**Product:** an overhead four-axis delta picking robot with a vacuum gripper. It hangs over a belt and puts wrapped bars into cartons.

**Who and why**
- Cell builders for bakeries and confectioners order it from our catalogue and add their own belt, guard and cabinet.
- Packing by hand is slow and hard to staff.

**What it must do**
- Take bars of up to 0.5 kg, 110 x 40 mm, off the belt one by one, and set three down together at the carton's 47 mm pitch. Payload is 1.5 kg besides the gripper.
- 100 picks a minute with 300 mm crosswise moves.
- Work over a circle 900 mm across, from 1,150 to 1,350 mm below the mounting pads.
- Turn the bars at least 150° each way.
- Place within 2 mm and 2°.

**What it must fit**
- Level steel pads in the cell roof, drilled to our pattern for M12 bolts. Services come from above.
- Fixed parts within a 1,000 mm circle seen from above. Mass under 80 kg.
- 400 V, 3.5 kW, with amplifiers in the customer's cabinet. Motor leads end in M23 x 1 plugs. 24 V and 6 bar air are on site.
- Customers' own tools need an ISO 9409-1-31.5-4-M5 flange.

**Safety and care**
- Stop category 1 to IEC 60204-1. Nothing may drop or stay under pressure after a stop.
- Dry food hall, two shifts, wiped down daily, no hosing.
- The gripper comes off for cleaning without a spanner.

**Business**
- 100 a year.
- Works cost under €15,000 without the cabinet.
- We are machine builders with a general metal shop. New tooling may cost €20,000 in all, and two fitters build every robot.

## Design

**What the pace asks of the drives**

At 100 picks a minute a pick has 0.6 s: 0.25 s across, 0.25 s back and 0.1 s for the gripper's stroke. A smooth 300 mm move in 0.25 s peaks at 2π × 0.3 / 0.25² = 30 m/s². Platform, gripper, bars and their share of rods and leg come to about 5 kg, so the push is 150 N. Every gram below the shoulders costs torque, and that decides most of what follows.

**Reach, arms and drives**

1. **Arms of 350 mm, rods of 800 mm, shoulders 200 mm from the centre.** The hardest point is the far, low edge of the circle. With the platform 450 mm out and 771 mm below the shoulders, the far arm hangs 78° below level. Rods of 700 mm would swing it to 97°, back under the head. With 800 mm rods the zone grows to 1,000 mm across and 250 mm high, and the arms then use -43° to 89° of their -45° to 90°.

2. **Servo motors with 25:1 flange planetary reducers.** If one arm took the whole 150 N square to its length, it would need 150 × 0.35 = 53 N m. The drive has 55 N m rated and 150 N m peak, which leaves room at the peak for rotor and arm inertia and for the zone's edge. What heats the motor is the root mean square over a pick, 53 × √(0.5 × 0.5 / 0.6) = 34 N m of the rated 55; inertia, weight and the edge have still to be added to it. The motor's 4,500 rpm gives 1,080°/s at the arm. The reducer's taper roller bearings carry the arm directly, so no shaft or housing of ours is needed. The drives stand straight out of the ears. Their outermost corner lies √(231² + 368²) = 434 mm from the centre, inside the allowed circle, so dearer right-angle gears are not needed.

3. **Carbon tubes for arms and rods.** An arm tube of 56 x 53 mm weighs 105 g; in aluminium it would weigh 183 g. At peak torque it sees 430 N × 290 mm / 3,400 mm³ = 37 MPa where it leaves the hub. Turned and milled aluminium ends are bonded on. A 3 mm pin in a notch clocks each end, and jigs set the lengths.

**Joints that swing 43° sideways**

4. **Open ball sockets held by springs.** With the platform 550 mm to one side, a rod leans asin(550/800) = 43°. Ordinary rod-end bearings do not tilt that far. Polished 16 mm balls in half-shell acetal liners do: a flat in each socket's neck allows 49°. Two tension springs at each end of a rod pair pull the sockets on with 2 × (1.4 N/mm × 24.6 mm + 8 N) ≈ 85 N. They also keep the rods from spinning. Soft shells cover the springs for wiping; their holes are slotted, so the shells carry none of the pull.

**Turning the bars**

5. **The turn motor stays on the head.** On the platform, motor and reducer would add 2.7 kg to the moving 5 kg. Instead a telescopic leg with a cardan joint at each end carries the torque down. At the zone's edge it leans atan(500/554) = 42°, against the joints' 45°. It works between 554 and 947 mm long, and its stops are at 545 and 954 mm.

6. **A preloaded ball spline in a 25 mm carbon torque tube.** The turn brake gives 1.2 × 5 = 6 N m, or 6 / cos 42° = 8 N m in the leaning leg. The spline takes 16 N m and the cardans 20 N m. Keys put both joints in phase. The leg's stiffness is estimated at 170 N m/rad, so it winds up about 0.8° at the rated 2.5 N m.

**Three bars, one at a time**

7. **Three air slides with two cups each, 47 mm apart.** One slide goes down 30 mm and picks while its neighbours hold their bars clear. Two cups at 75 kPa over 17.6 mm lips hold 36 N; a 0.5 kg bar lifted at 30 m/s² pulls with 20 N. A folded wedge steadies the bar. The slides have no sensors, so no wire runs to the tool; the controller waits 0.1 s.

8. **A standard flange, then a quick plate.** The spindle ends in the ISO flange. Our gripper hangs below it on two wing screws, and both its dowels lie on one side, so it goes on one way only.

**Head and roof**

9. **One sand-cast A356 head.** Three ears and the turn drive's seat must stand true to each other. A weldment would need many plates, straightening and the same milling. A sand pattern costs far less than a die; whether it fits the tooling budget beside the moulds is still to be quoted.

10. **Open steelwork above it.** Three stainless channels, 240 mm high, leave 31 mm over the turn motor. Two of them carry valves and ejectors where they can be wiped. The roof plate is 15 mm aluminium: (70 × 15³) / (193 × 8³) = 2.4 times as stiff as 8 mm stainless, and lighter. The cell bolts lie on both sides of each channel.

**Stopping safely**

11. **Brakes on all four axes and a dump valve.** A shoulder brake holds 4.3 × 25 = 107.5 N m at the arm, far more than the 5 × 9.81 × 0.35 = 17 N m that the moving 5 kg ask if one arm carries them. The amplifiers brake first; 0.2 s later the brakes drop and the dump valve vents slides and ejectors. It cannot vent its own inlet, which would stay at 6 bar. So a second 3/2 valve comes in the box for the cell's air supply; the same contacts switch it, and it vents the hose and the inlet. In each zone's ejector a non-return valve, ahead of where the blow-off air joins, keeps the cups' vacuum when the air goes.

**Hoses and cables**

12. **Eight motor cables end in roof sockets.** Power and encoder plugs have different inserts, so they cannot be swapped. Six 8 mm vacuum hoses follow the rear arm and six 4 mm hoses the right one. Split guides go on and off finished tubes.

**How the pieces are made, at 100 robots a year**
- Head: sand cast, T6 at the foundry, milled, powder coated.
- Hangers, gussets, roof plate, lid: laser cut; the hangers are bent and welded.
- Hubs, platform, tool bar, tool plate: milled.
- Elbows, sockets, studs, leg ends, spindle: turned, then milled where needed.
- Link shells (2,400 a year) and socket liners (1,200): moulded. These numbers repay small moulds.
- Hose guides, clips and switch hood: sintered nylon, without tools.
- Bought: drives, cardans, spline, bearings, tubes, slides, cups, valves, junction box.

**Order of assembly**
1. Press in pins; bond arms, rods and leg in jigs.
2. Fit lid, reducers and motors to the head.
3. Clamp the leg to the turn reducer on the bench, lower both through the head and add the motor.
4. Fit hangers, valves and switch, then the finished roof plate.
5. Bolt on the arms and cap the hubs.
6. Hang the platform on the lower cardan, set the rods on their balls and hook in the springs.
7. Mount the gripper, lay the hoses and zero each axis on its gauge pin.

For service, rods come off without dismantling the arms, and the gripper leaves with two wing screws and its push-in hoses.

**Check against the brief**
- Payload 1.5 kg: missed in part. The lift is covered, 36 N against 20 N. Sideways hold on slippery film is to be tested. Lengthwise a bar pushes with 15 N against 36 - 5 = 31 N of suction, so it slips if friction is under 0.48. Larger cups are needed before release, sized for the film's measured friction with twofold safety. Cups of 30 mm would fit the 40 mm bar and the wedge and hold 90 N, so that a bar slips only under 15 / 85 = 0.18; twofold safety takes 0.35. But they add 8 g to each slide, which nothing but friction holds up without air, so they have to come together with the return springs named under the stop. Whether their pull marks soft bars is to be tested. The model has the 20 mm cups.
- 100 picks a minute: not shown yet. The peak torque allows it, but the motors' full root mean square torque and the time to empty the long vacuum hoses have to be worked out, and the pace tested.
- Zone: met. It is 1,000 mm across, with the lowered cups 1,139 to 1,389 mm below the pads.
- Turn: met, 180° each way. Carton pitch: met, 47 mm.
- Placing within 2 mm and 2°: to be tested.
- Fixed parts: met, 870 mm circle. Mass: the pieces add up to 68 kg, to be weighed with cables and hoses.
- Power: the motor ratings add up to 3 × 1.1 + 0.25 = 3.55 kW, which would miss 3.5 kW by 50 W and the drives' losses if all ran at their rating together. So the settings that we supply for the amplifiers cap their joint draw, losses included, at 3.5 kW. The full push of 150 N at the move's top speed, 2 × 0.3 / 0.25 = 2.4 m/s, would take 360 W, so the cap leaves room for the pace. The real draw is to be measured.
- Pads, M23 plugs, 400 V, 24 V, 6 bar air and tool flange: met.
- Stop: missed in part. The brakes hold the four axes, the two valves vent the robot and its inlet, and the non-return valves keep the cups' vacuum; how long film then holds is to be tested. But without air a raised slide can sink 30 mm. The stop's timing is to be tested with the cabinet. Before release each slide needs a return spring that carries it and its bar, together 0.7 kg or 7 N. The cylinder has no room for one: below the raised piston there is only the 30 mm that it travels. So a place beside the cylinder, clear of the hoses, and the spring's length and force have to be worked out. The model does not have these springs.
- Gripper off without a spanner: met, with two wing screws and twelve push-in hoses.
- Wiping down and two shifts a day: to be tested. Sintered nylon is slightly porous and holds dirt more than moulded plastic, so it has to be sealed. The life of slides, liners and reducers is to be worked out.
- Works cost and tooling: not costed; both need quotes before release. Straight catalogue reducers, one sand pattern, small moulds and tool-free nylon pieces serve it.
- Two fitters for 100 robots a year: not shown; the hours that one robot takes have to be added up.

Weak spots still open:
- A side blow knocks a rod off. A blow along the rods is limited only by the drives' torque limit. The rods need catch cords, and the limit a value that rods and bonds bear.
- The shoulders have no buffers; the controller holds their limits. Buffered stops must be added just outside them, to catch an arm whose rods are off. With the rods on, the leg or the ball joints meet their ends first, so the drives' torque limit must also be one that these bear.
- At a power cut the tool may overrun its range by an estimated 24°, and the thin hoses then bend tightly. Their radius there must be worked out, and their loop lengthened if it is too small.

design.py (build123d, millimetres) builds the pieces and their assembly, and ends with product, the parts list, where each made piece names the folder of its shop programs. Its other words: bodies: what moves as one, the first standing still; joins: how the copies of a body hold; joints: a tree, each at 0 in the pose drawn; stops: copies that meet at the end of a range; loops: pins that close a linkage; couples: gears, screws, belts and cables; springs: their two ends; cables: drawn only; order: each copy with the way it comes from, and how far; show: about six seconds of the product at work; stands: false if it is held, hung or bolted down; mounted: what a wall, door or bench holds; yearly: how many are made in a year; spec: the ratings, loads, sizes and flows of such a product; drives: what moves each axis; tools: tool points with their payload; tolerances: datums, sizes and fits that matter, by piece. Part 1 of 4:

FILE: design.py
"""Overhead four-axis delta picker with an open head and a three-zone vacuum tool."""

import math
from types import SimpleNamespace as Sizes

from build123d import *


# ---------------------------------------------------------------- linkage
SHOULDER_Z = 886  # shoulder axes above the level at which the cups pick
SHOULDER_R = 200
ARM_ANGLES = (0, 120, 240)
ARM_LENGTH = 350
BALL_DROP = 16  # the elbow balls lie below the arm tube's axis
ROD_LENGTH = 800  # ball centre to ball centre
ROD_SPACING = 105
PLATFORM_R = 50
ARM_UP, ARM_DOWN = -45, 90  # shoulder limits from level
PLATFORM_AT = Vector(-106, -252, SHOULDER_Z - 658)
TOOL_TURN = 38
TURN_MIDDLE, TURN_RANGE = 70, 180  # the tool turns so far each way from where the slides' hoses are slackest

# ---------------------------------------------------------------- threads
PITCH = {3: 0.5, 4: 0.7, 5: 0.8, 6: 1.0, 8: 1.25, 10: 1.5, 12: 1.75}
CLEAR = {3: 3.4, 4: 4.5, 5: 5.5, 6: 6.6, 8: 9, 10: 11, 12: 13.5}
G18, G18_PITCH, G14, G14_PITCH = 9.728, 0.907, 13.157, 1.337  # G1/8 and G1/4 to ISO 228
DRILL_ANGLE = 140
DOWEL_TIGHT = 0.015  # a hole that keeps its m6 pin is reamed so much under size
KEY_PIN, KEY_PIN_LONG, KEY_PIN_AT, KEY_PLAY = 3, 6, 3.5, 0.05  # a pin in a notch at its end clocks each bonded tube

# ---------------------------------------------------------------- head
HEAD_FACE = 86  # centre to each side face
HEAD_HIGH = 96
HEAD_EDGE = 4
EAR_THICK = 39  # at the parting line
EAR_R, EAR_X, PARTING_Z = 82, 215, 14
EAR_FLAT_X, EAR_ROOT_X, WALL_START_X = 145, 102, -118
CAST_DRAFT = 1
EAR_SEAT_DEEP, EAR_HOLE = 26, 74
EAR_TAP_DEEP, TOP_TAP_DEEP = 15, 13
# Zeroing: with its brake released, an arm's collar rests on a gauge pin in this H7 hole of its ear, 25.2 degrees below level
GAUGE_PIN, GAUGE_R, GAUGE_ANGLE = 8, 52, -67.5
RECESS_MOUTH, RECESS_TOP, RECESS_HIGH = 150, 76, 64
TRAY_FACE, TRAY_CORNER, TRAY_FLOOR, TRAY_DRAFT = 70, 26, 14, 2  # hollow under the lid
BOSS_D, BOSS_WALL, RIB_WIDE = 104, 14, 16
LID_FACE, LID_CORNER, LID_THICK, LID_HOLE, LID_REBATE = 77, 13, 4, 88, 5.2
LID_SCREW_R, RIB_SCREW_R, LID_PLAY = 127, 62, 0.4
GASKET, GASKET_SET = 1.5, 1  # closed-cell EPDM foam, free and squeezed
TURN_SEAT_Z = HEAD_HIGH - LID_REBATE

# ---------------------------------------------------------------- hangers and roof plate
HANGER_ANGLES = (240, 120, 0)  # one on each ear: the front one carries the valves, the rear one the ejectors, and the right one is plain
HANGER_X0, HANGER_X1 = 68, 220
HANGER_Y = -12  # the web's free face
HANGER_THICK, HANGER_BEND, HANGER_HIGH = 8, 12, 240
WEB_BACK = HANGER_Y - HANGER_THICK
HANGER_BOLT_Y, FOOT_BOLT_X, TOP_BOLT_X = -67, (156, 204), (90, 156, 204)
HANGER_TAP_DEEP = 25
GUSSET_X, GUSSET_THICK = 124, 6  # it closes the channel just behind the foot bolts
WEB_TAP_X, WEB_TAP_Z = (85, 140), (125, 160)
EJECTOR_TAP_X, EJECTOR_TAP_Z = (85, 105), (180, 222)
SWITCH_X, SWITCH_TAP_Z = 204, (163, 193)
GAUGE_PORT, GAUGE_PORT_HOLE = (150, 142), 14  # the pressure switch's fitting passes through the web
ROOF_Z = HEAD_HIGH + HANGER_HIGH
ROOF_THICK, ROOF_CORNER, ROOF_EDGE = 15, 40, 0.5
ROOF_SIDE, ROOF_END, ROOF_ANGLE = 185, 250, -15  # from the centre to its three long and its three short edges
CELL_BOLTS = [(180, -105), (156, 12)]  # M12 to pads on the cell, on both sides of each hanger
ROOF_WINDOW = 90  # a key reaches the turn motor's screws through it
EARTH_AT = (-95, 60)
BULKHEAD, BULKHEAD_FLAT, BULKHEAD_PLAY = 25, 11.5, 0.4  # M25 x 1.5 with a flat, in a D hole
BULKHEAD_LONG = ROOF_THICK + 8
SOCKETS = [(100, -125), (142, -128), (58, 150), (40, 188), (-125, 30), (-142, -8), (72, 104), (110, 72)]  # power and encoder of each motor
COUPLING_X, COUPLING_Y, COUPLING_Z, TEE_Z = 195, 3, 150, 178
INLET_SHOULDER, INLET_HIGH, DUMP_VALVE = 6, BULKHEAD_LONG + 20, (40, 26, 50)
UNION = Sizes(flats=19, head=8, thread=18, seat=18, cone=13, collar=16, neck=12, nut_flats=22, nut=(10, 24), lip=3, tail=26, long=32)  # G1/4, lengths from its female end

# ---------------------------------------------------------------- drives
# Flange planetary reducers; the outputs are ISO 9409-1-50-7-M6 and ISO 9409-1-31.5-4-M5.
REDUCER = Sizes(flange=118, thick=8, circle=109, screw=5, pilot=90, pilot_long=10, nose=24, body=92, step=40, neck=76, long=64,
                face=30, out=63, out_circle=50, out_screw=6, out_angles=range(45, 360, 45), recess=31.5, dowel=6,
                bearing=(55, 80, 13), seal=7, ring=73, gear=14, second=(27, 42), journal=(20, 42, 12), clamp=32, pinch=(5, 12),
                adapter=80, adapter_long=42, ratio=25)
TURN_REDUCER = Sizes(flange=86, thick=5, circle=79, screw=4, pilot=64, pilot_long=7, nose=15, body=52, step=26, neck=50, long=40,
                     face=19.5, out=40, out_circle=31.5, out_screw=5, out_angles=range(45, 360, 90), recess=20, dowel=5,
                     bearing=(35, 47, 7), seal=5, ring=45, gear=11, second=None, journal=(15, 28, 7), clamp=24, pinch=(4, 12),
                     adapter=60, adapter_long=30, ratio=5)
STAGE_RATIO, ACCESS_HOLE, SEAL_SQUEEZE = 5, 10, 0.2
# The pilot centres an output; a diamond dowel, pressed into the piece that bolts to it, only clocks it
DOWEL_HEAD_LONG, DOWEL_SHANK_LONG = 5, 5
DOWEL_STEP, DOWEL_PLAY = 2, 0.01  # its shank and its head are so much thinner than the output's hole
# AC servo motors; stator, rotor, bearings, brake and encoder are catalogue sizes
MOTOR = Sizes(flange=80, corner=14, thick=12, pilot=70, circle=90, screw=5, side=73, housing=126, block=158, cover=62, end=176,
              shaft=14, shaft_long=30, stator=66, rotor=38, core=(26, 86), front=(17, 35, 10), rear=(12, 28, 8), brake=(100, 124), encoder=40, plug_y=66,
              plate=(36, 60), plate_z=56, plate_side=180)
TURN_MOTOR = Sizes(flange=60, corner=7, thick=9, pilot=50, circle=70, screw=4, side=58, housing=98, block=130, cover=50, end=144,
                   shaft=11, shaft_long=23, stator=52, rotor=28, core=(23, 59), front=(12, 28, 8), rear=(8, 22, 7), brake=(73, 96), encoder=36, plug_y=58,
                   plate=(26, 44), plate_z=42, plate_side=-90)
PLUG_X, PLUG_D, PLUG_LONG = 16, 26, 46  # M23 motor plugs
PLUG_TOP, PLUG_CAP, SEAM = 15, 5, 0.8
RATING_PLATE_THICK = 0.5
TURN_PLUG_ANGLE = -15

# ---------------------------------------------------------------- upper arm
HUB_D, HUB_END, HUB_BORE, HUB_FLANGE = 68, 36, 61.4, 10
HUB_FACE = REDUCER.face - HEAD_FACE
HUB_PILOT, HUB_PILOT_LONG = REDUCER.recess - 0.02, 4
HUB_BORE_DEEP, HUB_CORE, HUB_WELL, COLLAR_FLOOR = 8, 34, 11, 25  # behind the cap's seat the barrel is thick, and screws and dowel lie in wells
COLLAR_D, COLLAR_END, COLLAR_BLEND, COLLAR_BORE, COLLAR_RIM = 62, 60, 4, 50, 1.5
CAP_THICK, CAP_SKIRT, CAP_WALL, CAP_PLAY = 2.5, 7, 3.5, 0.25
CAP_RING, CAP_CORD, CAP_GROOVE, CAP_RING_Z = 58, 2, 2.8, -3.6  # O-ring to ISO 3601, squeezed 15%
CAP_LEAD, CAP_LEAD_ANGLE = 1.5, 20
TUBE_D, TUBE_BORE, TUBE_X0, TUBE_X1 = 56, 53, 34, 298
BOND = 0.2  # glue gap on the diameter
ELBOW_END, ELBOW_SPIGOT, ELBOW_BORE, ELBOW_CORE, ELBOW_FLOOR = 366, 30, 47, 32, 337
NOTCH_R, NOTCH_AT = 14, (32, 315)  # room for the spring link when the elbow folds
LUG_WIDE, LUG_ROOT = 20, 21
CROSSPIECE_D, STUD_FACE = 18, 31
ELBOW_PIN, ELBOW_PIN_LONG = 4, 24
BALL_D, STUD_NECK, STUD_BASE, STUD_FLATS, STUD_FLATS_LONG = 16, 8, 14, 12, 9
STUD_REACH = ROD_SPACING / 2 - STUD_FACE
STUD_THREAD, STUD_LONG, STUD_RELIEF, STUD_TAP_DEEP, NECK_FILLET = 8, 13, 2.5, 15, 2

# ---------------------------------------------------------------- rods
ROD_D, ROD_BORE = 15, 12
SOCKET_D, SOCKET_NECK, SHANK_D, SOCKET_LONG = 24, 13, 16.5, 61
SOCKET_STEP, SHANK_START, SOCKET_SPIGOT, SOCKET_CORE = 15, 27, 22, 8
NECK_RELIEF, NECK_RELIEF_END = 4, 29  # a flat inside the neck lets a rod swing 49 degrees sideways; the zone asks for 43.5
LINER_WALL, LINER_PLAY, LINER_STEM, LINER_HOLE, LINER_END = 1.2, 0.06, 8, 5.4, 11
LINK_AT = 37  # from the ball along the rod
LINK_PIN, LINK_BUSH, LINK_SPAN = 6, 8, 36
LINK_JOURNAL, JOURNAL_PLAY = 4.7, 0.1  # each end of a pin is turned down to go through a spring's loop
LINK_EYE, LINK_WAIST, LINK_BLEND, LINK_HUB, LINK_HUB_HIGH = 23, 11, 60, 16, 0.2
LINK_DRAFT, LINK_EDGE = 3, 2.5
LINK_CHANNEL, HOOK_ROOM, HOOK_ROOM_DEEP = 7.4, 16, 0.8
LINK_PEG, LINK_PEG_LONG, LINK_PEG_AT, PEG_TIGHT = 2, 2, (42, 6), 0.06
# Each link is a tension spring of 1.4 N/mm in two shells. Stretched 24.6 mm, and with 8 N wound in, a pair pulls with 86 N, or 83 N with worn liners
LINK_SPRING = Sizes(wire=1.2, outer=7.1, coils=62, free=86.2, wound_in=8)
LINK_SLACK = 1  # the shells' holes are so much longer, so that only the spring pulls as the liners wear
BUSH_LONG, BUSH_TIGHT, RUNNING = 17, 0.06, 0.04

# ---------------------------------------------------------------- fourth leg, lengths from the nearest cross
# Needle-bearing cardan joints to DIN 808, 10 x 22, with slit clamp hubs
FORK_D, FORK_GAP, FORK_EAR, FORK_DEEP, CARDAN_END = 22, 12.6, 10, 13, 28
CROSS, TRUNNION, STUB_PLAY = 12.5, 5, 0.02
# Drawn to 6 N m, a hub's M5 screw grips its steel stub with about 15 N m; the leaning leg asks for 8 N m at most
CARDAN_CLAMP = Sizes(d=28, long=12, slit=1, screw=(5, 16), offset=9, seat=5.5)
STUB_KEY, STUB_KEY_LONG, STUB_KEY_DEEP, HUB_KEYWAY_TO = 3, 10, 1.8, 6.4  # keys to DIN 6885 put the joints in phase and back the clamps up
YOKE_D, YOKE_FLANGE, FLANGE_DOWEL_LONG = 46, 6, 10
UPPER_CROSS_Z = TURN_SEAT_Z - TURN_REDUCER.face - YOKE_FLANGE - CARDAN_END
LOWER_CROSS_Z = 43.5
LEG_D, LEG_BORE, LEG_TOP, LEG_BOTTOM = 25, 22, 31, 450
SLEEVE_D, PLUG_END, GUIDE_D, GUIDE_START, GUIDE_END = 29, 57, 30, 414, 499
GUIDE_LIP, GUIDE_LOBE, GUIDE_BLEND, GUIDE_SCREW_R, GUIDE_RING, SCREW_TAP_DEEP = 17, 6, 5.5, 13.5, 3, 10
# Ball spline of size 10 with a long nut, and its key to DIN 6885
SPLINE_NUT, SPLINE_NUT_LONG, SPLINE_PLAY, SPLINE_KEY, SPLINE_KEY_LONG, KEYWAY_TO = 21, 47, 0.02, 3, 13, 12.2
SHAFT_D, SHAFT_TOP = 10, 514
SLIDER_LONG, SLIDE_PLAY, SLIDER_GROOVE, SLIDER_GROOVE_R, SLIDER_PIN, SLIDER_PIN_LONG, SHAFT_SEAT = 10, 0.4, 5, 10.5, 3, 18, SHAFT_D + 0.05

# ---------------------------------------------------------------- platform
PLATFORM_THICK, PLATFORM_BAR, PLATFORM_HOLE, PLATFORM_HOLES_AT = 16, 18, 14, (32, 15)
BEARING = (20, 42, 12)  # 7004, a pair back to back
BEARING_LIP, HOUSING_D, HOUSING_END = 36, 50, -18
BEARING_NIP = 0.7  # a matched pair is 23.5 to 24 wide, so it stands 0.15 to 0.75 proud and the retainer always bears on its outer ring
RETAINER_D, RETAINER_THICK, RETAINER_SCREW_R, RETAINER_TAP_DEEP = 57, 4, 24.5, 8  # its screws are drawn evenly to 0.5 N m
SPINDLE_SHOULDER, SPINDLE_BORE, SPINDLE_BORE_DEEP, SPINDLE_PITCH, SPINDLE_RELIEF = 25, 12, 34, 1, 2
LOCK_NUT = (32, 26, 6)  # KM4 to DIN 981, M20 x 1
# The spindle ends in a tool flange to ISO 9409-1-31.5-4-M5
FLANGE_D, FLANGE_CIRCLE, FLANGE_RECESS, FLANGE_RECESS_DEEP, FLANGE_DOWEL = 40, 31.5, 20, 6, 5
FLANGE_BACK, FLANGE_FACE = -19, -30
TURN_GAUGE, TURN_GAUGE_R, TURN_GAUGE_ANGLE = 5, 40, 60  # a gauge pin through platform and tool plate zeroes the turn axis

# ---------------------------------------------------------------- tool, heights from the platform's balls
SPACER_D, SPACER_BORE, SPACER_WINDOW, WINDOW_RIM, SPACER_PILOT = 52, 14, 15, 22, 2.5
SPACER_PLAY = 0.08  # on its pilots, so that pilot and dowel go in together
PLATE_Z, PLATE_LONG, PLATE_WIDE, PLATE_THICK = -62, 148, 46, 6
BAR_Z, BAR_LONG, BAR_WIDE, BAR_THICK = PLATE_Z - PLATE_THICK, 152, 46, 14
KNOB_X = 66
TOOL_DOWEL, TOOL_DOWEL_X, TOOL_DOWEL_Y, PLATE_DOWEL_PLAY = 4, 36, 8, 0.05  # both on one side, so that the tool goes on one way only
ZONE_PITCH, STROKE = 47, 30
ZONES_OUT = (STROKE, 0, 0)
CYLINDER_Z, CYLINDER = BAR_Z - BAR_THICK, (29, 46, 61)
CYLINDER_SCREWS = [(-9.5, -16), (9.5, 16)]
CYLINDER_PORTS_Z, PORT_Y = (-20, -50), -12
YOKE_PLATE_GAP, YOKE_PLATE = 3, 10
CUP_BAR_Z = CYLINDER_Z - CYLINDER[2] - YOKE_PLATE_GAP - YOKE_PLATE
CUP_BAR_WIDE, CUP_BAR_THICK, CUP_Y, CUP_BAR_SCREW_Y = 20, 12, 35, 9
CUP_D, CUP_HIGH, NIPPLE_HEX, FITTING_HIGH = 20, 24, 6, 28
SADDLE_THICK, SADDLE_BEND, SADDLE_TOP, SADDLE_WING, SADDLE_ANGLE, SADDLE_LONG = 1.5, 1.5, 16, 26, 65, 40

# ---------------------------------------------------------------- hose guides
HOSE, THIN_HOSE, HOSE_PLAY, SLIT, CLAMP_PLAY = 8, 4, 0.6, 1.6, 0.1
ARM_STATIONS, ROD_STATIONS = (130, 290), (165, 400)
ARM_CLIP = Sizes(stations=(125, 240), wide=14, band=3, above=40, below=48, back=10, top_lug=8)
ROD_CLIP = Sizes(stations=(150, 392, 577), wide=24, x0=-18, x1=23, y0=-10, y1=28)
ARM_GUIDE = Sizes(bore=TUBE_D, y0=-42, y1=100, high=72, thick=10, columns=(48, 66, 84), row=12, sleeve=20)
ROD_GUIDE = Sizes(bore=ROD_D, y0=-19, y1=66, high=40, thick=10, columns=(20, 37, 54), row=9, sleeve=14)
# The fixed guide has the arm guides' rows and columns, so each hose bends in a plane of its own beside hub and tube
HEAD_GUIDE = Sizes(x=140, wide=44, z=112, foot_x=75, foot=11, foot_top=135, root=40)
SLEEVE_R, BUNDLE_D, ARM_EYE_Y, ROD_EYE_Y = (8, 5.8), 14, 39, 18
HOSE_CLAMP, HOSE_CLAMP_PITCH = (48, 26, 18), 13
MOTOR_CABLE, BUNDLE_R, TIE_WIDE, TIE_THICK = 10, 4.4, 3.6, 1.1

# ---------------------------------------------------------------- junction box and its board
# A stock die-cast enclosure, 125 x 80 x 57 with its lid; its supplier drills it for the sockets.
BOX_AT, BOX, BOX_WALL, BOX_CORNER = (14, -128), (125, 80, 52), 3, 6
BOX_SCREWS, BOX_FEET = ([(x * 113 / 2, y * across / 2) for x in (-1, 1) for y in (-1, 1)] for across in (68, 52))
BOX_POST, BOX_WELL, BOX_FOOT = (12, 20), 7.6, 8  # each corner post has the lid's thread and a well for a mounting screw
BOX_LID, BOX_SOCKET_X, BOX_SOCKET_ROOM = 4, -45, 30
# All five M12 sockets go in from inside with their pigtails and board plugs on, and the lid carries nothing.
PANEL_SOCKET = Sizes(body=16, play=0.2, flats=19, flange=4, back=8, thread=11, nose=19, nut=3)  # M12 x 1 to IEC 61076-2-101 in an M16 x 1.5 body
LEAD_SOCKETS_X, LEAD_SOCKET_Z = (-36, -12, 12, 36), 39
LEAD_PLUG = Sizes(thread=12, deep=8, d=15, ring=12, long=38)
BOARD, BOARD_X, BOARD_THICK, BOARD_Z, BOARD_TAP_DEEP = (76, 50), 8, 1.6, 10, 7.5
BOARD_HOLES = [(x * (BOARD[0] / 2 - 4.5), y * (BOARD[1] / 2 - 4.5)) for x in (-1, 1) for y in (-1, 1)]
BOARD_PLUGS, BOARD_INLET, BOARD_PLUG_HIGH = [(x, -12.5) for x in (-30, -10, 10, 30)], (-8, 18), 8


# ================================================================ helpers
def polar(r, angle):
    return r * math.cos(math.radians(angle)), r * math.sin(math.radians(angle))


def turned(x, y, angle):
    return tuple(Vector(x, y).rotate(Axis.Z, angle))[:2]


def circle_of(d, angles):
    return [polar(d / 2, a) for a in angles]


def half(*points):
    """Half the section of a round piece, from (radius, z) corners."""
    with BuildSketch(Plane.XZ) as section:
        with BuildLine():
            Polyline(*points, close=True)
        make_face()
    return section.sketch


def ring(outer, inner, z0, z1):
    return half((inner / 2, z0), (outer / 2, z0), (outer / 2, z1), (inner / 2, z1))


def bar(d, z0, z1, c, bore=0):
    """A round bar or sleeve with both ends chamfered."""
    return half((bore / 2, z0), (d / 2 - c, z0), (d / 2, z0 + c), (d / 2, z1 - c), (d / 2 - c, z1), (bore / 2, z1))


def solid_of(section):
    with BuildPart() as part:
        revolve(section, Axis.Z)
    return part.part


def point_of(d):
    return d / 2 / math.tan(math.radians(DRILL_ANGLE / 2))


def drilled(d, deep):
    """A drilled hole from z = 0 down, with the drill's point."""
    return solid_of(half((0, 0), (d / 2, 0), (d / 2, -deep), (0, -deep - point_of(d))))


def bored(d, deep):
    return solid_of(ring(d, 0, -deep, 0))


def tap_drill(d):
    return round(d - PITCH[d] + 0.01, 1)


def run_out(d):
    return 2 * PITCH[d]


def tapped(d, deep):
    """A blind tapped hole from z = 0 down, drilled two pitches deeper than its thread."""
    core, end = tap_drill(d), deep + run_out(d)
    return solid_of(half((0, 0), (d / 2, 0), (d / 2, -deep), (core / 2, -deep), (core / 2, -end), (0, -end - point_of(core))))


def countersunk(d, deep):
    """The hole for an ISO 10642 screw."""
    head, hole = 1.12 * d, CLEAR[d] / 2
    return solid_of(half((0, 0), (head, 0), (hole, hole - head), (hole, -deep), (0, -deep)))


def pinch_hole(d, slit):
    """The hole for a clamp hub's screw, whose head bears on z = 0, so far above the slit."""
    return solid_of(half((0, 20), (0.9 * d, 20), (0.9 * d, 0), (CLEAR[d] / 2, 0), (CLEAR[d] / 2, -slit), (d / 2, -slit), (d / 2, -20), (0, -20)))


def facing(origin, way):
    """A place whose z points along way."""
    return Location(Plane(origin, z_dir=way))


def triangle(face, corner):
    """A triangle with its sides along the head's side faces."""
    with BuildSketch() as outline:
        RegularPolygon(face, 3, major_radius=False, rotation=-30)
        if corner:
            fillet(outline.vertices(), corner)
    return outline.sketch


def hexagon(flats, z):
    with BuildSketch(Plane.XY.offset(z)) as outline:
        RegularPolygon(flats / 2, 6, major_radius=False)
    return outline.sketch


def carbon_tube(outer, inner, z0, z1, sides):
    """Each end has a notch for a key pin, on the +x or the -x side."""
    with BuildPart() as tube:
        revolve(ring(outer, inner, z0, z1), Axis.Z)
        for z, side in zip((z0, z1), sides):
            with BuildSketch(Plane.YZ) as notch:
                with Locations((0, z)):
                    SlotCenterToCenter(2 * KEY_PIN_AT + 1, KEY_PIN + KEY_PLAY, rotation=90)
            extrude(notch.sketch, amount=side * outer, mode=Mode.SUBTRACT)
    return tube.part


def key_hole():
    return bored(KEY_PIN - DOWEL_TIGHT, KEY_PIN_LONG)


# ================================================================ head
EAR_FACE = Location(Plane((SHOULDER_R, -HEAD_FACE, 0), x_dir=(1, 0, 0), z_dir=(0, -1, 0)))
EIGHT = range(0, 360, 45)
FOUR = range(45, 360, 90)
GAUGE_HOLE = polar(GAUGE_R, GAUGE_ANGLE)
LID_SCREWS = [*[polar(LID_SCREW_R, a - 30) for a in ARM_ANGLES], *[polar(RIB_SCREW_R, a - 90) for a in ARM_ANGLES]]
FOOT_BOLTS = [turned(x, HANGER_BOLT_Y, a) for a in HANGER_ANGLES for x in FOOT_BOLT_X]
TOP_BOLTS = [turned(x, HANGER_BOLT_Y, a) for a in HANGER_ANGLES for x in TOP_BOLT_X]
ROOF_BOLTS = [turned(x, y, a) for a in HANGER_ANGLES for x, y in CELL_BOLTS]
TURN_SCREWS = circle_of(TURN_REDUCER.circle, [a + TURN_PLUG_ANGLE + 22.5 for a in EIGHT])


def head_side():
    """One side wall of the head with the ear that it runs out into."""
    low, lean = PARTING_Z - EAR_R, EAR_R * math.tan(math.radians(CAST_DRAFT))
    inner = EAR_THICK - HEAD_FACE
    with BuildPart() as side:
        with BuildSketch(Plane.XZ.offset(HEAD_FACE)) as outline:
            with BuildLine():
                Polyline((EAR_X, HEAD_HIGH), (WALL_START_X, HEAD_HIGH), (WALL_START_X, 0), (EAR_ROOT_X, 0), (EAR_FLAT_X, low), (EAR_X, low))
                ThreePointArc((EAR_X, low), (EAR_X + EAR_R, PARTING_Z), (EAR_X, HEAD_HIGH))
            make_face()
            fillet([v for v in outline.vertices() if EAR_ROOT_X - 1 < v.X < EAR_FLAT_X + 1], 12)
        extrude(amount=-EAR_THICK)
        with BuildSketch(Plane.YZ):
            Polygon((inner, PARTING_Z), (inner - 2 * lean, PARTING_Z + 2 * EAR_R), (inner + 5, PARTING_Z + 2 * EAR_R),
                    (inner + 5, PARTING_Z - 2 * EAR_R), (inner - 2 * lean, PARTING_Z - 2 * EAR_R), align=None)
        extrude(amount=2 * EAR_X, both=True, mode=Mode.SUBTRACT)
        rim = [e for e in side.edges() if e.bounding_box().size.Y < 3 and e.center().X > WALL_START_X + 1
               and not (e.geom_type == GeomType.LINE and abs(e.center().Z - PARTING_Z) < 0.01)]
        fillet(rim, HEAD_EDGE)
    return side.part


def head_rib():
    """Ties the centre boss to a side wall."""
    with BuildPart() as rib:
        with BuildSketch(Plane.XZ):
            Trapezoid(RIB_WIDE + 2 * HEAD_HIGH * math.tan(math.radians(TRAY_DRAFT)), HEAD_HIGH, 90 - TRAY_DRAFT, align=(Align.CENTER, Align.MIN))
        extrude(amount=HEAD_FACE)
    return rib.part


def head_tray():
    """The three hollows round the centre boss, under the lid."""
    flare = (RECESS_MOUTH - RECESS_TOP) / 2 / RECESS_HIGH
    foot_r, boss_r = RECESS_MOUTH / 2 + BOSS_WALL - flare * TRAY_FLOOR, BOSS_D / 2
    with BuildPart() as tray:
        extrude(Pos(0, 0, HEAD_HIGH) * triangle(TRAY_FACE, TRAY_CORNER), amount=TRAY_FLOOR - HEAD_HIGH, taper=TRAY_DRAFT)
        fillet(tray.edges().group_by(Axis.Z)[0], 6)
        revolve(half((0, 0), (foot_r + flare * TRAY_FLOOR, 0), (boss_r + 1.5, TRAY_FLOOR + (foot_r - boss_r - 1.5) / flare), (boss_r, HEAD_HIGH), (0, HEAD_HIGH)),
                Axis.Z, mode=Mode.SUBTRACT)
        with Locations(*[Rot(0, 0, a) for a in ARM_ANGLES]):
            add(head_rib(), mode=Mode.SUBTRACT)
    return tray.part


def recess_section():
    with BuildSketch(Plane.XZ) as recess:
        Polygon((0, 0), (RECESS_MOUTH / 2, 0), (RECESS_TOP / 2, RECESS_HIGH), (0, RECESS_HIGH), align=None)
        fillet([v for v in recess.vertices() if v.X > 1 and v.Y > 1], 6)
    return recess.sketch


def head_casting():
    """The head's outside and its tray, without the cored recess."""
    with BuildPart() as casting:
        extrude(triangle(HEAD_FACE - 2 * HEAD_EDGE - 10, 0), amount=HEAD_HIGH)
        with Locations(*[Rot(0, 0, a) for a in ARM_ANGLES]):
            add(head_side())
        add(head_tray(), mode=Mode.SUBTRACT)
    return casting.part


def make_head():
    seat, r = REDUCER.pilot / 2, TURN_REDUCER.pilot / 2
    with BuildPart() as head:
        add(head_casting())
        revolve(recess_section(), Axis.Z, mode=Mode.SUBTRACT)
        extrude(Pos(0, 0, HEAD_HIGH) * triangle(LID_FACE, LID_CORNER), amount=-LID_REBATE, mode=Mode.SUBTRACT)
        revolve(half((0, RECESS_HIGH), (r, RECESS_HIGH), (r, TURN_SEAT_Z - 0.8), (r + 0.8, TURN_SEAT_Z), (0, TURN_SEAT_Z)), Axis.Z, mode=Mode.SUBTRACT)
        with Locations(Pos(0, 0, TURN_SEAT_Z)), Locations(*TURN_SCREWS, *LID_SCREWS):
            add(tapped(4, TOP_TAP_DEEP), mode=Mode.SUBTRACT)
        with Locations(*[(x, y, HEAD_HIGH) for x, y in FOOT_BOLTS]):
            add(tapped(12, HANGER_TAP_DEEP), mode=Mode.SUBTRACT)
        with Locations(*[Rot(0, 0, a) * EAR_FACE for a in ARM_ANGLES]):
            add(solid_of(half((0, 0), (seat + 0.8, 0), (seat, -0.8), (seat, -EAR_SEAT_DEEP), (EAR_HOLE / 2, -EAR_SEAT_DEEP),
                              (EAR_HOLE / 2, -EAR_THICK - 1), (0, -EAR_THICK - 1))), mode=Mode.SUBTRACT)
            with Locations(*circle_of(REDUCER.circle, EIGHT)):
                add(tapped(REDUCER.screw, EAR_TAP_DEEP), mode=Mode.SUBTRACT)
            with Locations(GAUGE_HOLE):
                add(bored(GAUGE_PIN, EAR_THICK + 1), mode=Mode.SUBTRACT)
    return head.part


def lid_outline():
    with BuildSketch() as outline:
        add(triangle(LID_FACE - LID_PLAY, LID_CORNER))
        Circle(LID_HOLE / 2, mode=Mode.SUBTRACT)
    return outline.sketch


def make_head_lid():
    with BuildPart() as lid:
        extrude(lid_outline(), amount=LID_THICK)
        with Locations(Pos(0, 0, LID_THICK)), Locations(*LID_SCREWS):
            add(countersunk(4, LID_THICK), mode=Mode.SUBTRACT)
    return lid.part


def make_head_gasket():
    with BuildPart() as gasket:
        extrude(lid_outline(), amount=GASKET)
        with Locations(*LID_SCREWS):
            Hole(CLEAR[4] / 2)
    return gasket.part


TERMINAL_SCREWS = [(x, z) for x in WEB_TAP_X for z in WEB_TAP_Z]
EJECTOR_SCREWS = [(x, z) for x in EJECTOR_TAP_X for z in EJECTOR_TAP_Z]
WEB_TAPS = TERMINAL_SCREWS + EJECTOR_SCREWS + [(SWITCH_X, z) for z in SWITCH_TAP_Z]
GAUGE_PORT_AT = facing((GAUGE_PORT[0], HANGER_Y, GAUGE_PORT[1]), (0, -1, 0))


def make_plain_hanger():
    """A stainless channel that stands on an ear."""
    t, back = HANGER_THICK, WEB_BACK
    with BuildPart() as hanger:
        with BuildSketch(Plane.YZ.offset(HANGER_X0)) as section:
            Polygon((-HEAD_FACE, HEAD_HIGH), (HANGER_Y, HEAD_HIGH), (HANGER_Y, ROOF_Z), (-HEAD_FACE, ROOF_Z), (-HEAD_FACE, ROOF_Z - t),
                    (back, ROOF_Z - t), (back, HEAD_HIGH + t), (-HEAD_FACE, HEAD_HIGH + t), align=None)
            fillet([v for v in section.vertices() if abs(v.X - HANGER_Y) < 0.1], HANGER_BEND + t)
            fillet([v for v in section.vertices() if abs(v.X - back) < 0.1], HANGER_BEND)
        extrude(amount=HANGER_X1 - HANGER_X0)
        with Locations(*[(x, HANGER_BOLT_Y, HEAD_HIGH + t) for x in FOOT_BOLT_X], *[(x, HANGER_BOLT_Y, ROOF_Z) for x in TOP_BOLT_X]):
            add(bored(CLEAR[12], t), mode=Mode.SUBTRACT)
    return hanger.part


def make_hanger():
    """The same channel, with its web tapped for the valves or the ejectors."""
    with BuildPart() as hanger:
        add(make_plain_hanger())
        with Locations(*[facing((x, HANGER_Y, z), (0, 1, 0)) for x, z in WEB_TAPS]):
            add(bored(5, HANGER_THICK), mode=Mode.SUBTRACT)
        with Locations(GAUGE_PORT_AT):
            Cylinder(GAUGE_PORT_HOLE / 2, 2 * HANGER_THICK, mode=Mode.SUBTRACT)
    return hanger.part


def make_gusset():
    """Stiffens a hanger between its flanges; x runs from the web to the flanges' edge, y upward."""
    with BuildPart() as gusset:
        with BuildSketch() as outline:
            Rectangle(HEAD_FACE + WEB_BACK, HANGER_HIGH - 2 * HANGER_THICK - 0.4, align=(Align.MIN, Align.CENTER))
            chamfer(outline.vertices().group_by(Axis.X)[0], HANGER_BEND + 2)
        extrude(amount=GUSSET_THICK)
    return gusset.part


COUPLING_AT = turned(COUPLING_X, COUPLING_Y, HANGER_ANGLES[0])
IO_SOCKET_AT = (BOX_AT[0] - BOX_SOCKET_X, BOX_AT[1])
BOX_BOLTS = [(BOX_AT[0] + x, BOX_AT[1] + y) for x, y in BOX_FEET]
ROOF_HOLES = [(CLEAR[12], [*TOP_BOLTS, *ROOF_BOLTS]), (BOX_SOCKET_ROOM, [IO_SOCKET_AT]), (ROOF_WINDOW, [(0, 0)])]


def with_flat(d, flat):
    """A circle with one flat, so far from its centre."""
    with BuildSketch() as outline:
        Circle(d / 2)
        with Locations((0, flat)):
            Rectangle(d, d, align=(Align.CENTER, Align.MIN), mode=Mode.SUBTRACT)
    return outline.sketch


def roof_outline():
    """A triangle with its corners cut off, with the openings that the laser cuts."""
    with BuildSketch() as outline:
        RegularPolygon(ROOF_SIDE, 3, major_radius=False, rotation=ROOF_ANGLE)
        RegularPolygon(ROOF_END, 3, major_radius=False, rotation=ROOF_ANGLE + 60, mode=Mode.INTERSECT)
        fillet(outline.vertices(), ROOF_CORNER)
        for d, places in ROOF_HOLES:
            with Locations(*places):
                Circle(d / 2, mode=Mode.SUBTRACT)
        with Locations(*SOCKETS, COUPLING_AT):
            add(with_flat(BULKHEAD + BULKHEAD_PLAY, BULKHEAD_FLAT + BULKHEAD_PLAY / 2), mode=Mode.SUBTRACT)
    return outline.sketch


def make_roof_plate():
    with BuildPart() as plate:
        extrude(roof_outline(), amount=ROOF_THICK)
        faces = plate.faces().filter_by(Plane.XY)
        outline = [edge for face in faces for edge in face.outer_wire().edges()]
        chamfer(outline + [edge for edge in faces.edges() if edge.is_closed], ROOF_EDGE)  # the D holes lie under their sockets and nuts
        with Locations(*BOX_BOLTS):
            Hole(2)
        with Locations(EARTH_AT):
            Hole(CLEAR[6] / 2)
    return plate.part


# ================================================================ reducers (bought; z = 0 at the flange, the motor toward +z)
def reducer_levels(s):
    """Where the front bearing, the planets and the rear bearing begin."""
    front = s.seal - s.nose
    planets = front + s.bearing[2] + 2
    return front, planets, planets + s.gear + 2


def reducer_case(s):
    (_, race, wide), (_, journal, journal_wide) = s.bearing, s.journal
    front, _, rear = reducer_levels(s)
    wall = s.long - journal_wide - 6
    with BuildPart() as case:
        revolve(half((race / 2, -s.nose), (s.pilot / 2 - 1, -s.nose), (s.pilot / 2 - 1, -s.pilot_long), (s.pilot / 2, 1 - s.pilot_long), (s.pilot / 2, 0),
                     (s.flange / 2, 0), (s.flange / 2, s.thick - 1), (s.flange / 2 - 1, s.thick), (s.body / 2, s.thick), (s.body / 2, s.step),
                     (s.neck / 2, s.step + 8), (s.neck / 2, s.long), (journal / 2, s.long), (journal / 2, wall), (s.ring / 2, wall),
                     (s.ring / 2, rear + wide), (race / 2, rear + wide), (race / 2, rear), (s.ring / 2, rear), (s.ring / 2, front + wide), (race / 2, front + wide)), Axis.Z)
        with Locations(*circle_of(s.circle, EIGHT)):
            Hole(CLEAR[s.screw] / 2)
        revolve(ring(s.body, s.neck - 2 * SEAM, s.long - 4 - SEAM, s.long - 4), Axis.Z, mode=Mode.SUBTRACT)  # the seam of the input housing
    return case.part


def planets(s, z, wide):
    """Three planet wheels on their pins; the teeth are left plain."""
    sun = (s.ring - 1) / (STAGE_RATIO - 1)
    with BuildPart() as wheels:
        with Locations(*circle_of(2.5 * sun, ARM_ANGLES)):
            add(solid_of(ring(1.5 * sun - 0.4, 0, z, z + wide)))
            add(solid_of(ring(sun / 2, 0, z - 2.5, z + wide)))
    return wheels.part


def reducer_output(s):
    """Output flange and planet carrier."""
    journal, _, wide = s.bearing
    front, gears, rear = reducer_levels(s)
    sun = (s.ring - 1) / (STAGE_RATIO - 1)
    with BuildPart() as output:
        revolve(half((0, 6 - s.face), (s.recess / 2, 6 - s.face), (s.recess / 2, -s.face), (s.out / 2, -s.face), (s.out / 2, front), (journal / 2, front),
                     (journal / 2, gears - 1), (0, gears - 1)), Axis.Z)
        revolve(ring(journal, sun + 3, rear - 1, rear + wide), Axis.Z)
        with BuildSketch(Plane.XY.offset(gears - 1)):
            with Locations(*circle_of(2.4 * sun, [a + 60 for a in ARM_ANGLES])):
                Circle(sun / 4)
        extrude(amount=s.gear + 2)
        add(planets(s, gears, s.gear))
        with Locations(*[facing((x, y, -s.face), (0, 0, -1)) for x, y in circle_of(s.out_circle, s.out_angles)]):
            add(bored(s.out_screw, s.face + front - 1), mode=Mode.SUBTRACT)
        with Locations(facing((s.out_circle / 2, 0, -s.face), (0, 0, -1))):
            add(bored(s.dowel, 7), mode=Mode.SUBTRACT)
    return output.part


def dowel_seat(s):
    """The reamed hole for the shank of an output's diamond dowel."""
    return s.dowel - DOWEL_STEP - DOWEL_TIGHT


def diamond_dowel(s):
    """Its shoulder bears on z = 0; the head is relieved along x, so that only two lands touch the output's H7 hole."""
    r = (s.dowel - DOWEL_PLAY) / 2
    with BuildPart() as pin:
        revolve(half((0, 0), (r, 0), (r, DOWEL_HEAD_LONG - 1.5), (r - 0.5, DOWEL_HEAD_LONG), (0, DOWEL_HEAD_LONG)), Axis.Z)
        with BuildSketch():
            Polygon((0.85 * r, 0), (0, 1.5 * r), (-0.85 * r, 0), (0, -1.5 * r), align=None)
        extrude(amount=DOWEL_HEAD_LONG, mode=Mode.INTERSECT)
        revolve(bar(s.dowel - DOWEL_STEP, -DOWEL_SHANK_LONG, 0.3, 0.3), Axis.Z)
    return pin.part


def make_reducer_stage():
    """The first stage's carrier with its planets and the second stage's sun."""
    s = REDUCER
    sun = (s.ring - 1) / (STAGE_RATIO - 1) - 0.4
    with BuildPart() as stage:
        revolve(ring(sun, 0, reducer_levels(s)[1], s.second[0] + 1), Axis.Z)
        revolve(ring(s.bearing[0], 0, s.second[0] + 1, s.second[0] + 5), Axis.Z)
        add(planets(s, s.second[0] + 6, s.second[1] - s.second[0] - 4))
    return stage.part


def pinch_place(s, m):
    """Where the head of the screw bears that draws the input hub shut."""
    return Pos((s.clamp + m.shaft) / 4, s.pinch[1] / 3, s.long + s.adapter_long - 13) * Rot(-90, 0, 0)


def plug_place(s, m):
    return pinch_place(s, m) * Pos(0, 0, s.adapter / 2 - s.pinch[1] / 3)


def reducer_input(s, m):
    """Sun wheel and the hub that clamps the motor's shaft."""
    sun, top = (s.ring - 1) / (STAGE_RATIO - 1) - 0.4, s.long + s.adapter_long - 6
    z0, z1 = s.second[0] + 6 if s.second else reducer_levels(s)[1], s.long - s.journal[2] - 6
    floor = s.long + s.adapter_long - m.shaft_long - 1
    with BuildPart() as hub:
        revolve(half((0, z0), (sun / 2, z0), (sun / 2, z1), (s.journal[0] / 2, z1), (s.journal[0] / 2, s.long + 2), (s.clamp / 2, s.long + 2), (s.clamp / 2, top),
                     (m.shaft / 2, top), (m.shaft / 2, floor), (0, floor)), Axis.Z)
        with Locations((s.clamp / 4, 0, top)):
            Box(s.clamp / 2 + 1, 1, 28, mode=Mode.SUBTRACT)
        with Locations(pinch_place(s, m)):
            add(pinch_hole(s.pinch[0], s.pinch[1] / 3), mode=Mode.SUBTRACT)
    return hub.part


def reducer_adapter(s, m):
    top = s.long + s.adapter_long
    with BuildPart() as adapter:
        with BuildSketch(Plane.XY.offset(s.long)):
            Rectangle(s.adapter, s.adapter)
            Circle(m.circle / 2 + m.screw - 0.5, mode=Mode.INTERSECT)
            Circle(s.clamp / 2 + 5, mode=Mode.SUBTRACT)
        extrude(amount=s.adapter_long)
        with Locations((0, 0, top)):
            add(bored(m.pilot, 4), mode=Mode.SUBTRACT)
            with Locations(*circle_of(m.circle, FOUR)):
                add(bored(m.screw, 3 * m.screw), mode=Mode.SUBTRACT)
        with Locations(plug_place(s, m)):
            add(bored(ACCESS_HOLE, s.adapter / 2), mode=Mode.SUBTRACT)
    return adapter.part


def make_access_plug():
    with BuildPart() as plug:
        r = ACCESS_HOLE / 2 + 0.04
        revolve(half((0, -6), (r - 0.5, -6), (r, -5), (r, 0), (r + 1.5, 0), (r + 1.5, 1), (r + 1, 1.5), (0, 1.5)), Axis.Z)
    return plug.part


def reducer_seal(s):
    """Lip seal, open toward the grease; rim and lip are drawn as they are before they are squeezed."""
    rim, lip, z0, z1 = s.bearing[1] / 2 + SEAL_SQUEEZE, s.out / 2 - SEAL_SQUEEZE, -s.nose, s.seal - s.nose - 0.5
    with BuildPart() as seal:
        revolve(half((rim, z0), (rim, z1), (rim - 1.3, z1), (rim - 1.3, z0 + 1.5), (lip + 1.3, z0 + 1.5), (lip + 1.3, z1), (lip, z1), (lip, z1 - 1.5), (lip + 0.6, z0)), Axis.Z)
    return seal.part


def bearing_inner(bore, outer, wide):
    with BuildPart() as inner:
        revolve(ring(bore + 0.32 * (outer - bore), bore, 0, wide), Axis.Z)
    return inner.part


def bearing_outer(bore, outer, wide):
    with BuildPart() as race:
        revolve(bar(outer, 0, wide, 0.3, bore + 0.32 * (outer - bore) + 0.1), Axis.Z)
    return race.part


# ================================================================ motors (bought; z = 0 at the flange's face, the shaft toward -z)
def motor_section(m, z):
    """Square, with its corners fluted for the flange screws."""
    with BuildSketch(Plane.XY.offset(z)) as section:
        RectangleRounded(m.side, m.side, 4)
        with Locations(*circle_of(m.circle + 4, FOUR)):
            Circle(m.screw + 3.5, mode=Mode.SUBTRACT)
    return section.sketch


def motor_housing(m):
    with BuildPart() as housing:
        with BuildSketch():
            RectangleRounded(m.flange, m.flange, m.corner)
            with Locations(*circle_of(m.circle, FOUR)):
                Circle(CLEAR[m.screw] / 2, mode=Mode.SUBTRACT)
        extrude(amount=m.thick)
        revolve(bar(m.pilot, -3, 1, 0.5), Axis.Z)
        extrude(motor_section(m, m.thick), amount=m.housing - m.thick)
        for z in (m.thick + 8, m.housing - 1):  # the seams of the end shields
            with BuildSketch(Plane.XY.offset(z)):
                Rectangle(m.flange, m.flange)
                Rectangle(m.side - 2, m.side - 2, mode=Mode.SUBTRACT)
            extrude(amount=1, mode=Mode.SUBTRACT)
        revolve(half((0, -3), (m.front[0] / 2 + 0.5, -3), (m.front[0] / 2 + 0.5, 1), (m.front[1] / 2 - 3, 1), (m.front[1] / 2 - 3, 2), (m.front[1] / 2, 2),
                     (m.front[1] / 2, 2 + m.front[2]), (m.stator / 2, 2 + m.front[2]), (m.stator / 2, m.housing), (0, m.housing)), Axis.Z, mode=Mode.SUBTRACT)
    return housing.part


def rating_plate(m):
    with BuildPart() as plate:
        with BuildSketch(Plane.YZ.rotated((0, 0, m.plate_side)).offset(m.side / 2)):
            with Locations((0, m.plate_z)):
                RectangleRounded(*m.plate, 2)
        extrude(amount=RATING_PLATE_THICK)
    return plate.part


def plug_z(m):
    """The height of the floors of the two angled sockets."""
    return m.housing - 6


def plug_insert(power, play=0):
    """A power insert is small and has a key, an encoder insert is large and has a flat: neither enters the other's socket"""
    with BuildSketch() as insert:
        if power:
            Circle(7.5 + play)
            Rectangle(3 + 2 * play, 9.5 + play, align=(Align.CENTER, Align.MIN))
        else:
            add(with_flat(17 + 2 * play, 7 + play))
    return insert.sketch


def motor_shield(m):
    """The rear block with the bearing seat and the two angled M23 sockets, power on the left."""
    middle = (m.housing + m.block) / 2
    with BuildPart() as shield:
        with BuildSketch(Plane.XY.offset(m.housing)):
            add(motor_section(m, 0))
        extrude(amount=m.block - m.housing)
        with Locations((0, m.side / 2 + 5, middle)):
            Box(m.side - 16, 12, m.block - m.housing - 2)
        with Locations(*[(x, m.plug_y, middle) for x in (-PLUG_X, PLUG_X)]):
            add(Rot(-90, 0, 0) * solid_of(bar(PLUG_D, m.side / 2 + 9 - m.plug_y, PLUG_TOP, 2)))
            add(Rot(-90, 0, 0) * solid_of(ring(PLUG_D + 1, PLUG_D - 2 * SEAM, PLUG_TOP - PLUG_CAP - SEAM, PLUG_TOP - PLUG_CAP)), mode=Mode.SUBTRACT)  # the seam of its cap
            add(solid_of(ring(23, 0, plug_z(m) - middle - 8, 0)))
        for x in (-PLUG_X, PLUG_X):
            extrude(Pos(x, m.plug_y, plug_z(m) - 8) * plug_insert(x < 0, 0.1), amount=8, mode=Mode.SUBTRACT)
        with Locations(*[Pos(x, m.side / 2 + 11, middle) * Rot(-90, 0, 0) for x in (-PLUG_X, PLUG_X)]):  # the sockets' flanges and their screws
            Box(PLUG_D + 1, PLUG_D + 1, 4)
            with Locations(*[(x, y, 2) for x, y in circle_of(PLUG_D + 5, FOUR)]):
                add(solid_of(bar(4, -1, 1.6, 0.5)))
        revolve(half((0, m.housing), (m.rear[1] / 2, m.housing), (m.rear[1] / 2, m.housing + m.rear[2] + 2), (m.cover / 2 - 5, m.housing + m.rear[2] + 2),
                     (m.cover / 2 - 5, m.block), (0, m.block)), Axis.Z, mode=Mode.SUBTRACT)
        with Locations(*[(x, y, m.block) for x, y in circle_of(m.cover + 2 * m.screw - 2, FOUR)]):  # tie screws
            add(socket_head(m.screw - 1))
    return shield.part


def motor_cover(m):
    with BuildPart() as cover:
        revolve(half((m.cover / 2 - 2.5, m.block), (m.cover / 2, m.block), (m.cover / 2, m.end - 2), (m.cover / 2 - 2, m.end), (m.cover / 2 - 5, m.end),
                     (m.cover / 2 - 5.5, m.end - 0.6), (0, m.end - 0.6), (0, m.end - 3), (m.cover / 2 - 2.5, m.end - 3)), Axis.Z)
    return cover.part


def motor_stator(m):
    (z0, z1), outer, inner = m.core, m.stator / 2, m.rotor / 2 + 0.5
    with BuildPart() as stator:
        revolve(half((inner, z0), (inner + 2, z0), (inner + 2, z0 - 8), (inner + 4, z0 - 10), (outer - 5, z0 - 10), (outer - 3, z0 - 8), (outer - 3, z0), (outer, z0),
                     (outer, z1), (outer - 3, z1), (outer - 3, z1 + 8), (outer - 5, z1 + 10), (inner + 4, z1 + 10), (inner + 2, z1 + 8), (inner + 2, z1), (inner, z1)), Axis.Z)
    return stator.part


def motor_rotor(m):
    (z0, z1), r = m.core, m.front[0] / 2
    shoulder, end = 2 + m.front[2], m.block + 6
    with BuildPart() as rotor:
        revolve(half((0, -m.shaft_long), (m.shaft / 2 - 0.5, -m.shaft_long), (m.shaft / 2, 0.5 - m.shaft_long), (m.shaft / 2, -3), (r, -3), (r, shoulder), (r + 1.5, shoulder),
                     (r + 1.5, z0), (m.rotor / 2, z0), (m.rotor / 2, z1), (r, z1), (r, m.housing - 1), (m.rear[0] / 2 + 1.5, m.housing - 1), (m.rear[0] / 2 + 1.5, m.housing),
                     (m.rear[0] / 2, m.housing), (m.rear[0] / 2, m.housing + m.rear[2] + 2), (3, m.housing + m.rear[2] + 2), (3, end), (0, end)), Axis.Z)
    return rotor.part


def motor_brake(m):
    """Magnet body, armature and counter plate round the friction disc."""
    (z0, z1), r = m.brake, m.stator / 2
    with BuildPart() as brake:
        revolve(half((16, z0), (r, z0), (r, z1), (12, z1), (12, z0 + 6.2), (r - 5, z0 + 6.2), (r - 5, z0 + 2.8), (16, z0 + 2.8)), Axis.Z)
    return brake.part


def brake_disc(m):
    with BuildPart() as disc:
        revolve(ring(m.stator - 12, m.front[0], m.brake[0] + 3, m.brake[0] + 6), Axis.Z)
    return disc.part

def motor_encoder(m):
    """Multi-turn encoder on the rear shield: a cup with its reading board round the code disc."""
    z0, z1, r = m.housing + m.rear[2] + 2, m.block + 9, m.encoder / 2
    with BuildPart() as encoder:
        revolve(half((4, z0 + 1), (m.rear[1] / 2, z0 + 1), (m.rear[1] / 2, z0), (r, z0), (r, z1), (0, z1), (0, z1 - 2), (r - 2, z1 - 2), (r - 2, z1 - 8), (4, z1 - 8)), Axis.Z)
    return encoder.part


def encoder_disc(m):
    with BuildPart() as disc:
        revolve(ring(m.encoder - 7, 6, m.block + 2, m.block + 5), Axis.Z)
    return disc.part


def cable_plug(power):
    """M23 plug: its ring nut ends at z = 0, the cable leaves toward -z."""
    r = PLUG_D / 2
    with BuildPart() as plug:
        revolve(half((0, -8), (11.5, -8), (11.5, 0), (r, 0), (r, -14), (r - 2, -15), (r - 2, -30), (r - 1, -31), (r - 1, 4 - PLUG_LONG), (r - 5, -PLUG_LONG), (0, -PLUG_LONG)), Axis.Z)
        extrude(Pos(0, 0, -8) * plug_insert(power), amount=7)
    return plug.part


def roof_socket(power):
    """Through socket with an M23 thread at each end and an M25 body; its shoulder bears on z = 0 from below."""
    neck, top = BULKHEAD_LONG + 2, BULKHEAD_LONG + 16
    with BuildPart() as socket:
        revolve(half((0, -20), (11.5, -20), (11.5, -4), (15, -4), (15, 0), (11.45, 0), (11.45, neck), (11.5, neck), (11.5, top), (0, top)), Axis.Z)
        extrude(with_flat(BULKHEAD, BULKHEAD_FLAT), amount=BULKHEAD_LONG)
        for z in (-20, top - 8):
            extrude(Pos(0, 0, z) * plug_insert(power, 0.1), amount=8, mode=Mode.SUBTRACT)
    return socket.part


def make_socket_nut():
    with BuildPart() as nut:
        extrude(hexagon(30, 0), amount=4)
        Hole(BULKHEAD / 2)
    return nut.part


# ================================================================ upper arm (x along the arm, y along the shoulder axis)
HUB_SCREWS = circle_of(REDUCER.out_circle, REDUCER.out_angles)
HUB_WELLS = [(REDUCER.out_circle / 2, 0), *HUB_SCREWS]
HUB_BACK = Location(Plane((0, HUB_FACE, 0), x_dir=(1, 0, 0), z_dir=(0, -1, 0)))
ALONG_X = Rot(0, 90, 0)
ALONG_Y = Rot(-90, 0, 0)
HUB_KEY = Pos(TUBE_X0 + KEY_PIN_AT, 0, COLLAR_D / 2)  # each key pin's outer end
ELBOW_KEY = facing((-TUBE_D / 2, 0, TUBE_X1 - KEY_PIN_AT), (-1, 0, 0))
CAP_MOUTH = HUB_BORE + 2 * CAP_LEAD * math.tan(math.radians(CAP_LEAD_ANGLE))


def make_hub():
    r, bore, core, pilot = TUBE_D / 2 + BOND / 2, HUB_BORE / 2, HUB_CORE / 2, HUB_PILOT / 2
    floor, step = HUB_FACE + HUB_FLANGE, HUB_END - HUB_BORE_DEEP
    with BuildPart() as hub:
        add(ALONG_Y * solid_of(ring(HUB_D, 0, HUB_FACE, HUB_END + 5)))
        add(ALONG_X * solid_of(ring(COLLAR_D, 0, 0, COLLAR_END)))
        chamfer(hub.faces().sort_by(Axis.X)[-1].edges(), COLLAR_RIM)
        fillet([e for e in hub.edges() if e.geom_type not in (GeomType.LINE, GeomType.CIRCLE)], COLLAR_BLEND)
        split(bisect_by=Plane.XZ.offset(-HUB_END))
        with Locations(HUB_BACK):
            add(solid_of(half((0, 0), (pilot, 0), (pilot, HUB_PILOT_LONG - 0.6), (pilot - 0.6, HUB_PILOT_LONG), (0, HUB_PILOT_LONG))))
            with Locations(*HUB_SCREWS):
                add(bored(CLEAR[6], HUB_FLANGE), mode=Mode.SUBTRACT)
            with Locations((REDUCER.out_circle / 2, 0)):
                add(bored(dowel_seat(REDUCER), HUB_FLANGE), mode=Mode.SUBTRACT)
            with Locations(*[(x, y, -HUB_FLANGE) for x, y in HUB_WELLS]):
                add(bored(HUB_WELL, step - floor), mode=Mode.SUBTRACT)
        add(ALONG_Y * solid_of(half((0, floor), (core, floor), (core, step), (bore, step), (bore, HUB_END - CAP_LEAD), (CAP_MOUTH / 2, HUB_END), (0, HUB_END))), mode=Mode.SUBTRACT)
        add(ALONG_X * solid_of(half((0, COLLAR_FLOOR), (COLLAR_BORE / 2, COLLAR_FLOOR), (COLLAR_BORE / 2, TUBE_X0), (r, TUBE_X0), (r, COLLAR_END - 0.6), (r + 0.6, COLLAR_END),
                                    (0, COLLAR_END))), mode=Mode.SUBTRACT)
        with Locations(HUB_KEY):
            add(key_hole(), mode=Mode.SUBTRACT)
    return hub.part


def make_hub_cap():
    """Held and sealed by an O-ring; a blade goes under the chamfered rim to lift it."""
    r, skirt, root = HUB_D / 2, (HUB_BORE - CAP_PLAY) / 2, CAP_RING / 2
    near, far = CAP_RING_Z + CAP_GROOVE / 2, CAP_RING_Z - CAP_GROOVE / 2
    with BuildPart() as cap:
        revolve(half((0, 0), (skirt - CAP_WALL, 0), (skirt - CAP_WALL, -CAP_SKIRT), (skirt - 0.6, -CAP_SKIRT), (skirt, 1 - CAP_SKIRT), (skirt, far), (root, far), (root, near),
                     (skirt, near), (skirt, 0), (r - 1.2, 0), (r, 0.6), (r, CAP_THICK - 1), (r - 1, CAP_THICK), (0, CAP_THICK)), Axis.Z)
    return cap.part


def make_cap_ring():
    with BuildPart() as o_ring:
        Torus((CAP_RING + CAP_CORD) / 2, CAP_CORD / 2)
    return o_ring.part


def make_arm_tube():
    return carbon_tube(TUBE_D, TUBE_BORE, TUBE_X0, TUBE_X1, (-1, -1))


def make_elbow():
    """The plug that closes the arm tube; z runs along the arm, +x is its underside."""
    r, spigot, z0 = TUBE_D / 2, (TUBE_BORE - BOND) / 2, TUBE_X1 - ELBOW_SPIGOT
    with BuildPart() as elbow:
        revolve(half((0, ELBOW_FLOOR), (ELBOW_CORE / 2, ELBOW_FLOOR), (ELBOW_CORE / 2, TUBE_X1 + 6), (ELBOW_BORE / 2, TUBE_X1 - 1.5), (ELBOW_BORE / 2, z0),
                     (spigot - 0.8, z0), (spigot, z0 + 0.8), (spigot, TUBE_X1), (r, TUBE_X1), (r, ELBOW_END - 1.5), (r - 1.5, ELBOW_END), (0, ELBOW_END)), Axis.Z)
        with Locations(facing((NOTCH_AT[0], 0, NOTCH_AT[1]), (0, 1, 0))):
            Hole(NOTCH_R)
        with BuildSketch(Plane.XY.offset(NOTCH_AT[1])):  # flats beside the lug that holds the crosspiece
            with Locations(*[(LUG_ROOT + r / 2, s * (LUG_WIDE + r) / 2) for s in (-1, 1)]):
                Rectangle(r, r)
        extrude(amount=ELBOW_END - NOTCH_AT[1], mode=Mode.SUBTRACT)
        with Locations(facing((BALL_DROP, 0, ARM_LENGTH), (0, 1, 0))):
            Hole(CROSSPIECE_D / 2)
        with Locations((BALL_DROP, 0, ELBOW_END)):
            add(bored(ELBOW_PIN, ELBOW_END - ARM_LENGTH), mode=Mode.SUBTRACT)
        with Locations(ELBOW_KEY):
            add(key_hole(), mode=Mode.SUBTRACT)
    return elbow.part


def make_crosspiece():
    with BuildPart() as crosspiece:
        revolve(bar(CROSSPIECE_D - 0.04, -STUD_FACE, STUD_FACE, 1), Axis.Z)
        with Locations(*[facing((0, 0, s * STUD_FACE), (0, 0, s)) for s in (-1, 1)]):
            add(tapped(STUD_THREAD, STUD_TAP_DEEP), mode=Mode.SUBTRACT)
        with Locations(ALONG_X):
            Hole((ELBOW_PIN - DOWEL_TIGHT) / 2)
    return crosspiece.part


def ball_ended(r, neck, *points):
    """Half the section of a piece that ends in a ball about the origin; the points go on from its neck, toward +z."""
    throat = (neck, math.sqrt(r * r - neck * neck))
    with BuildSketch(Plane.XZ) as section:
        with BuildLine():
            ThreePointArc((0, -r), (r, 0), throat)
            Polyline(throat, *points, (0, -r))
        make_face()
        fillet(section.vertices().sort_by_distance((*throat, 0))[0], NECK_FILLET)
    return section.sketch


def stud_section(ball=BALL_D):
    neck, base, end = STUD_NECK / 2, STUD_BASE / 2, STUD_REACH + STUD_LONG
    root, thread, relief = STUD_THREAD / 2 - 0.9, STUD_THREAD / 2, STUD_REACH + STUD_RELIEF
    return ball_ended(ball / 2, neck, (neck, 11), (base, 16), (base, STUD_REACH), (root, STUD_REACH), (root, relief), (thread, relief), (thread, end - 1), (thread - 1, end), (0, end))


def make_ball_stud():
    """The ball's centre is the origin; the thread, which is set with thread lock, points to +z."""
    with BuildPart() as stud:
        revolve(stud_section(), Axis.Z)
        with BuildSketch(Plane.XY.offset(STUD_REACH)):  # spanner flats
            with Locations(*[(0, s * (STUD_FLATS / 2 + 2)) for s in (-1, 1)]):
                Rectangle(STUD_BASE, 4)
        extrude(amount=-STUD_FLATS_LONG, mode=Mode.SUBTRACT)
    return stud.part


# ================================================================ rods
SEAT_R = (BALL_D + LINER_PLAY) / 2 + LINER_WALL
SOCKET_END = SOCKET_LONG + SOCKET_SPIGOT
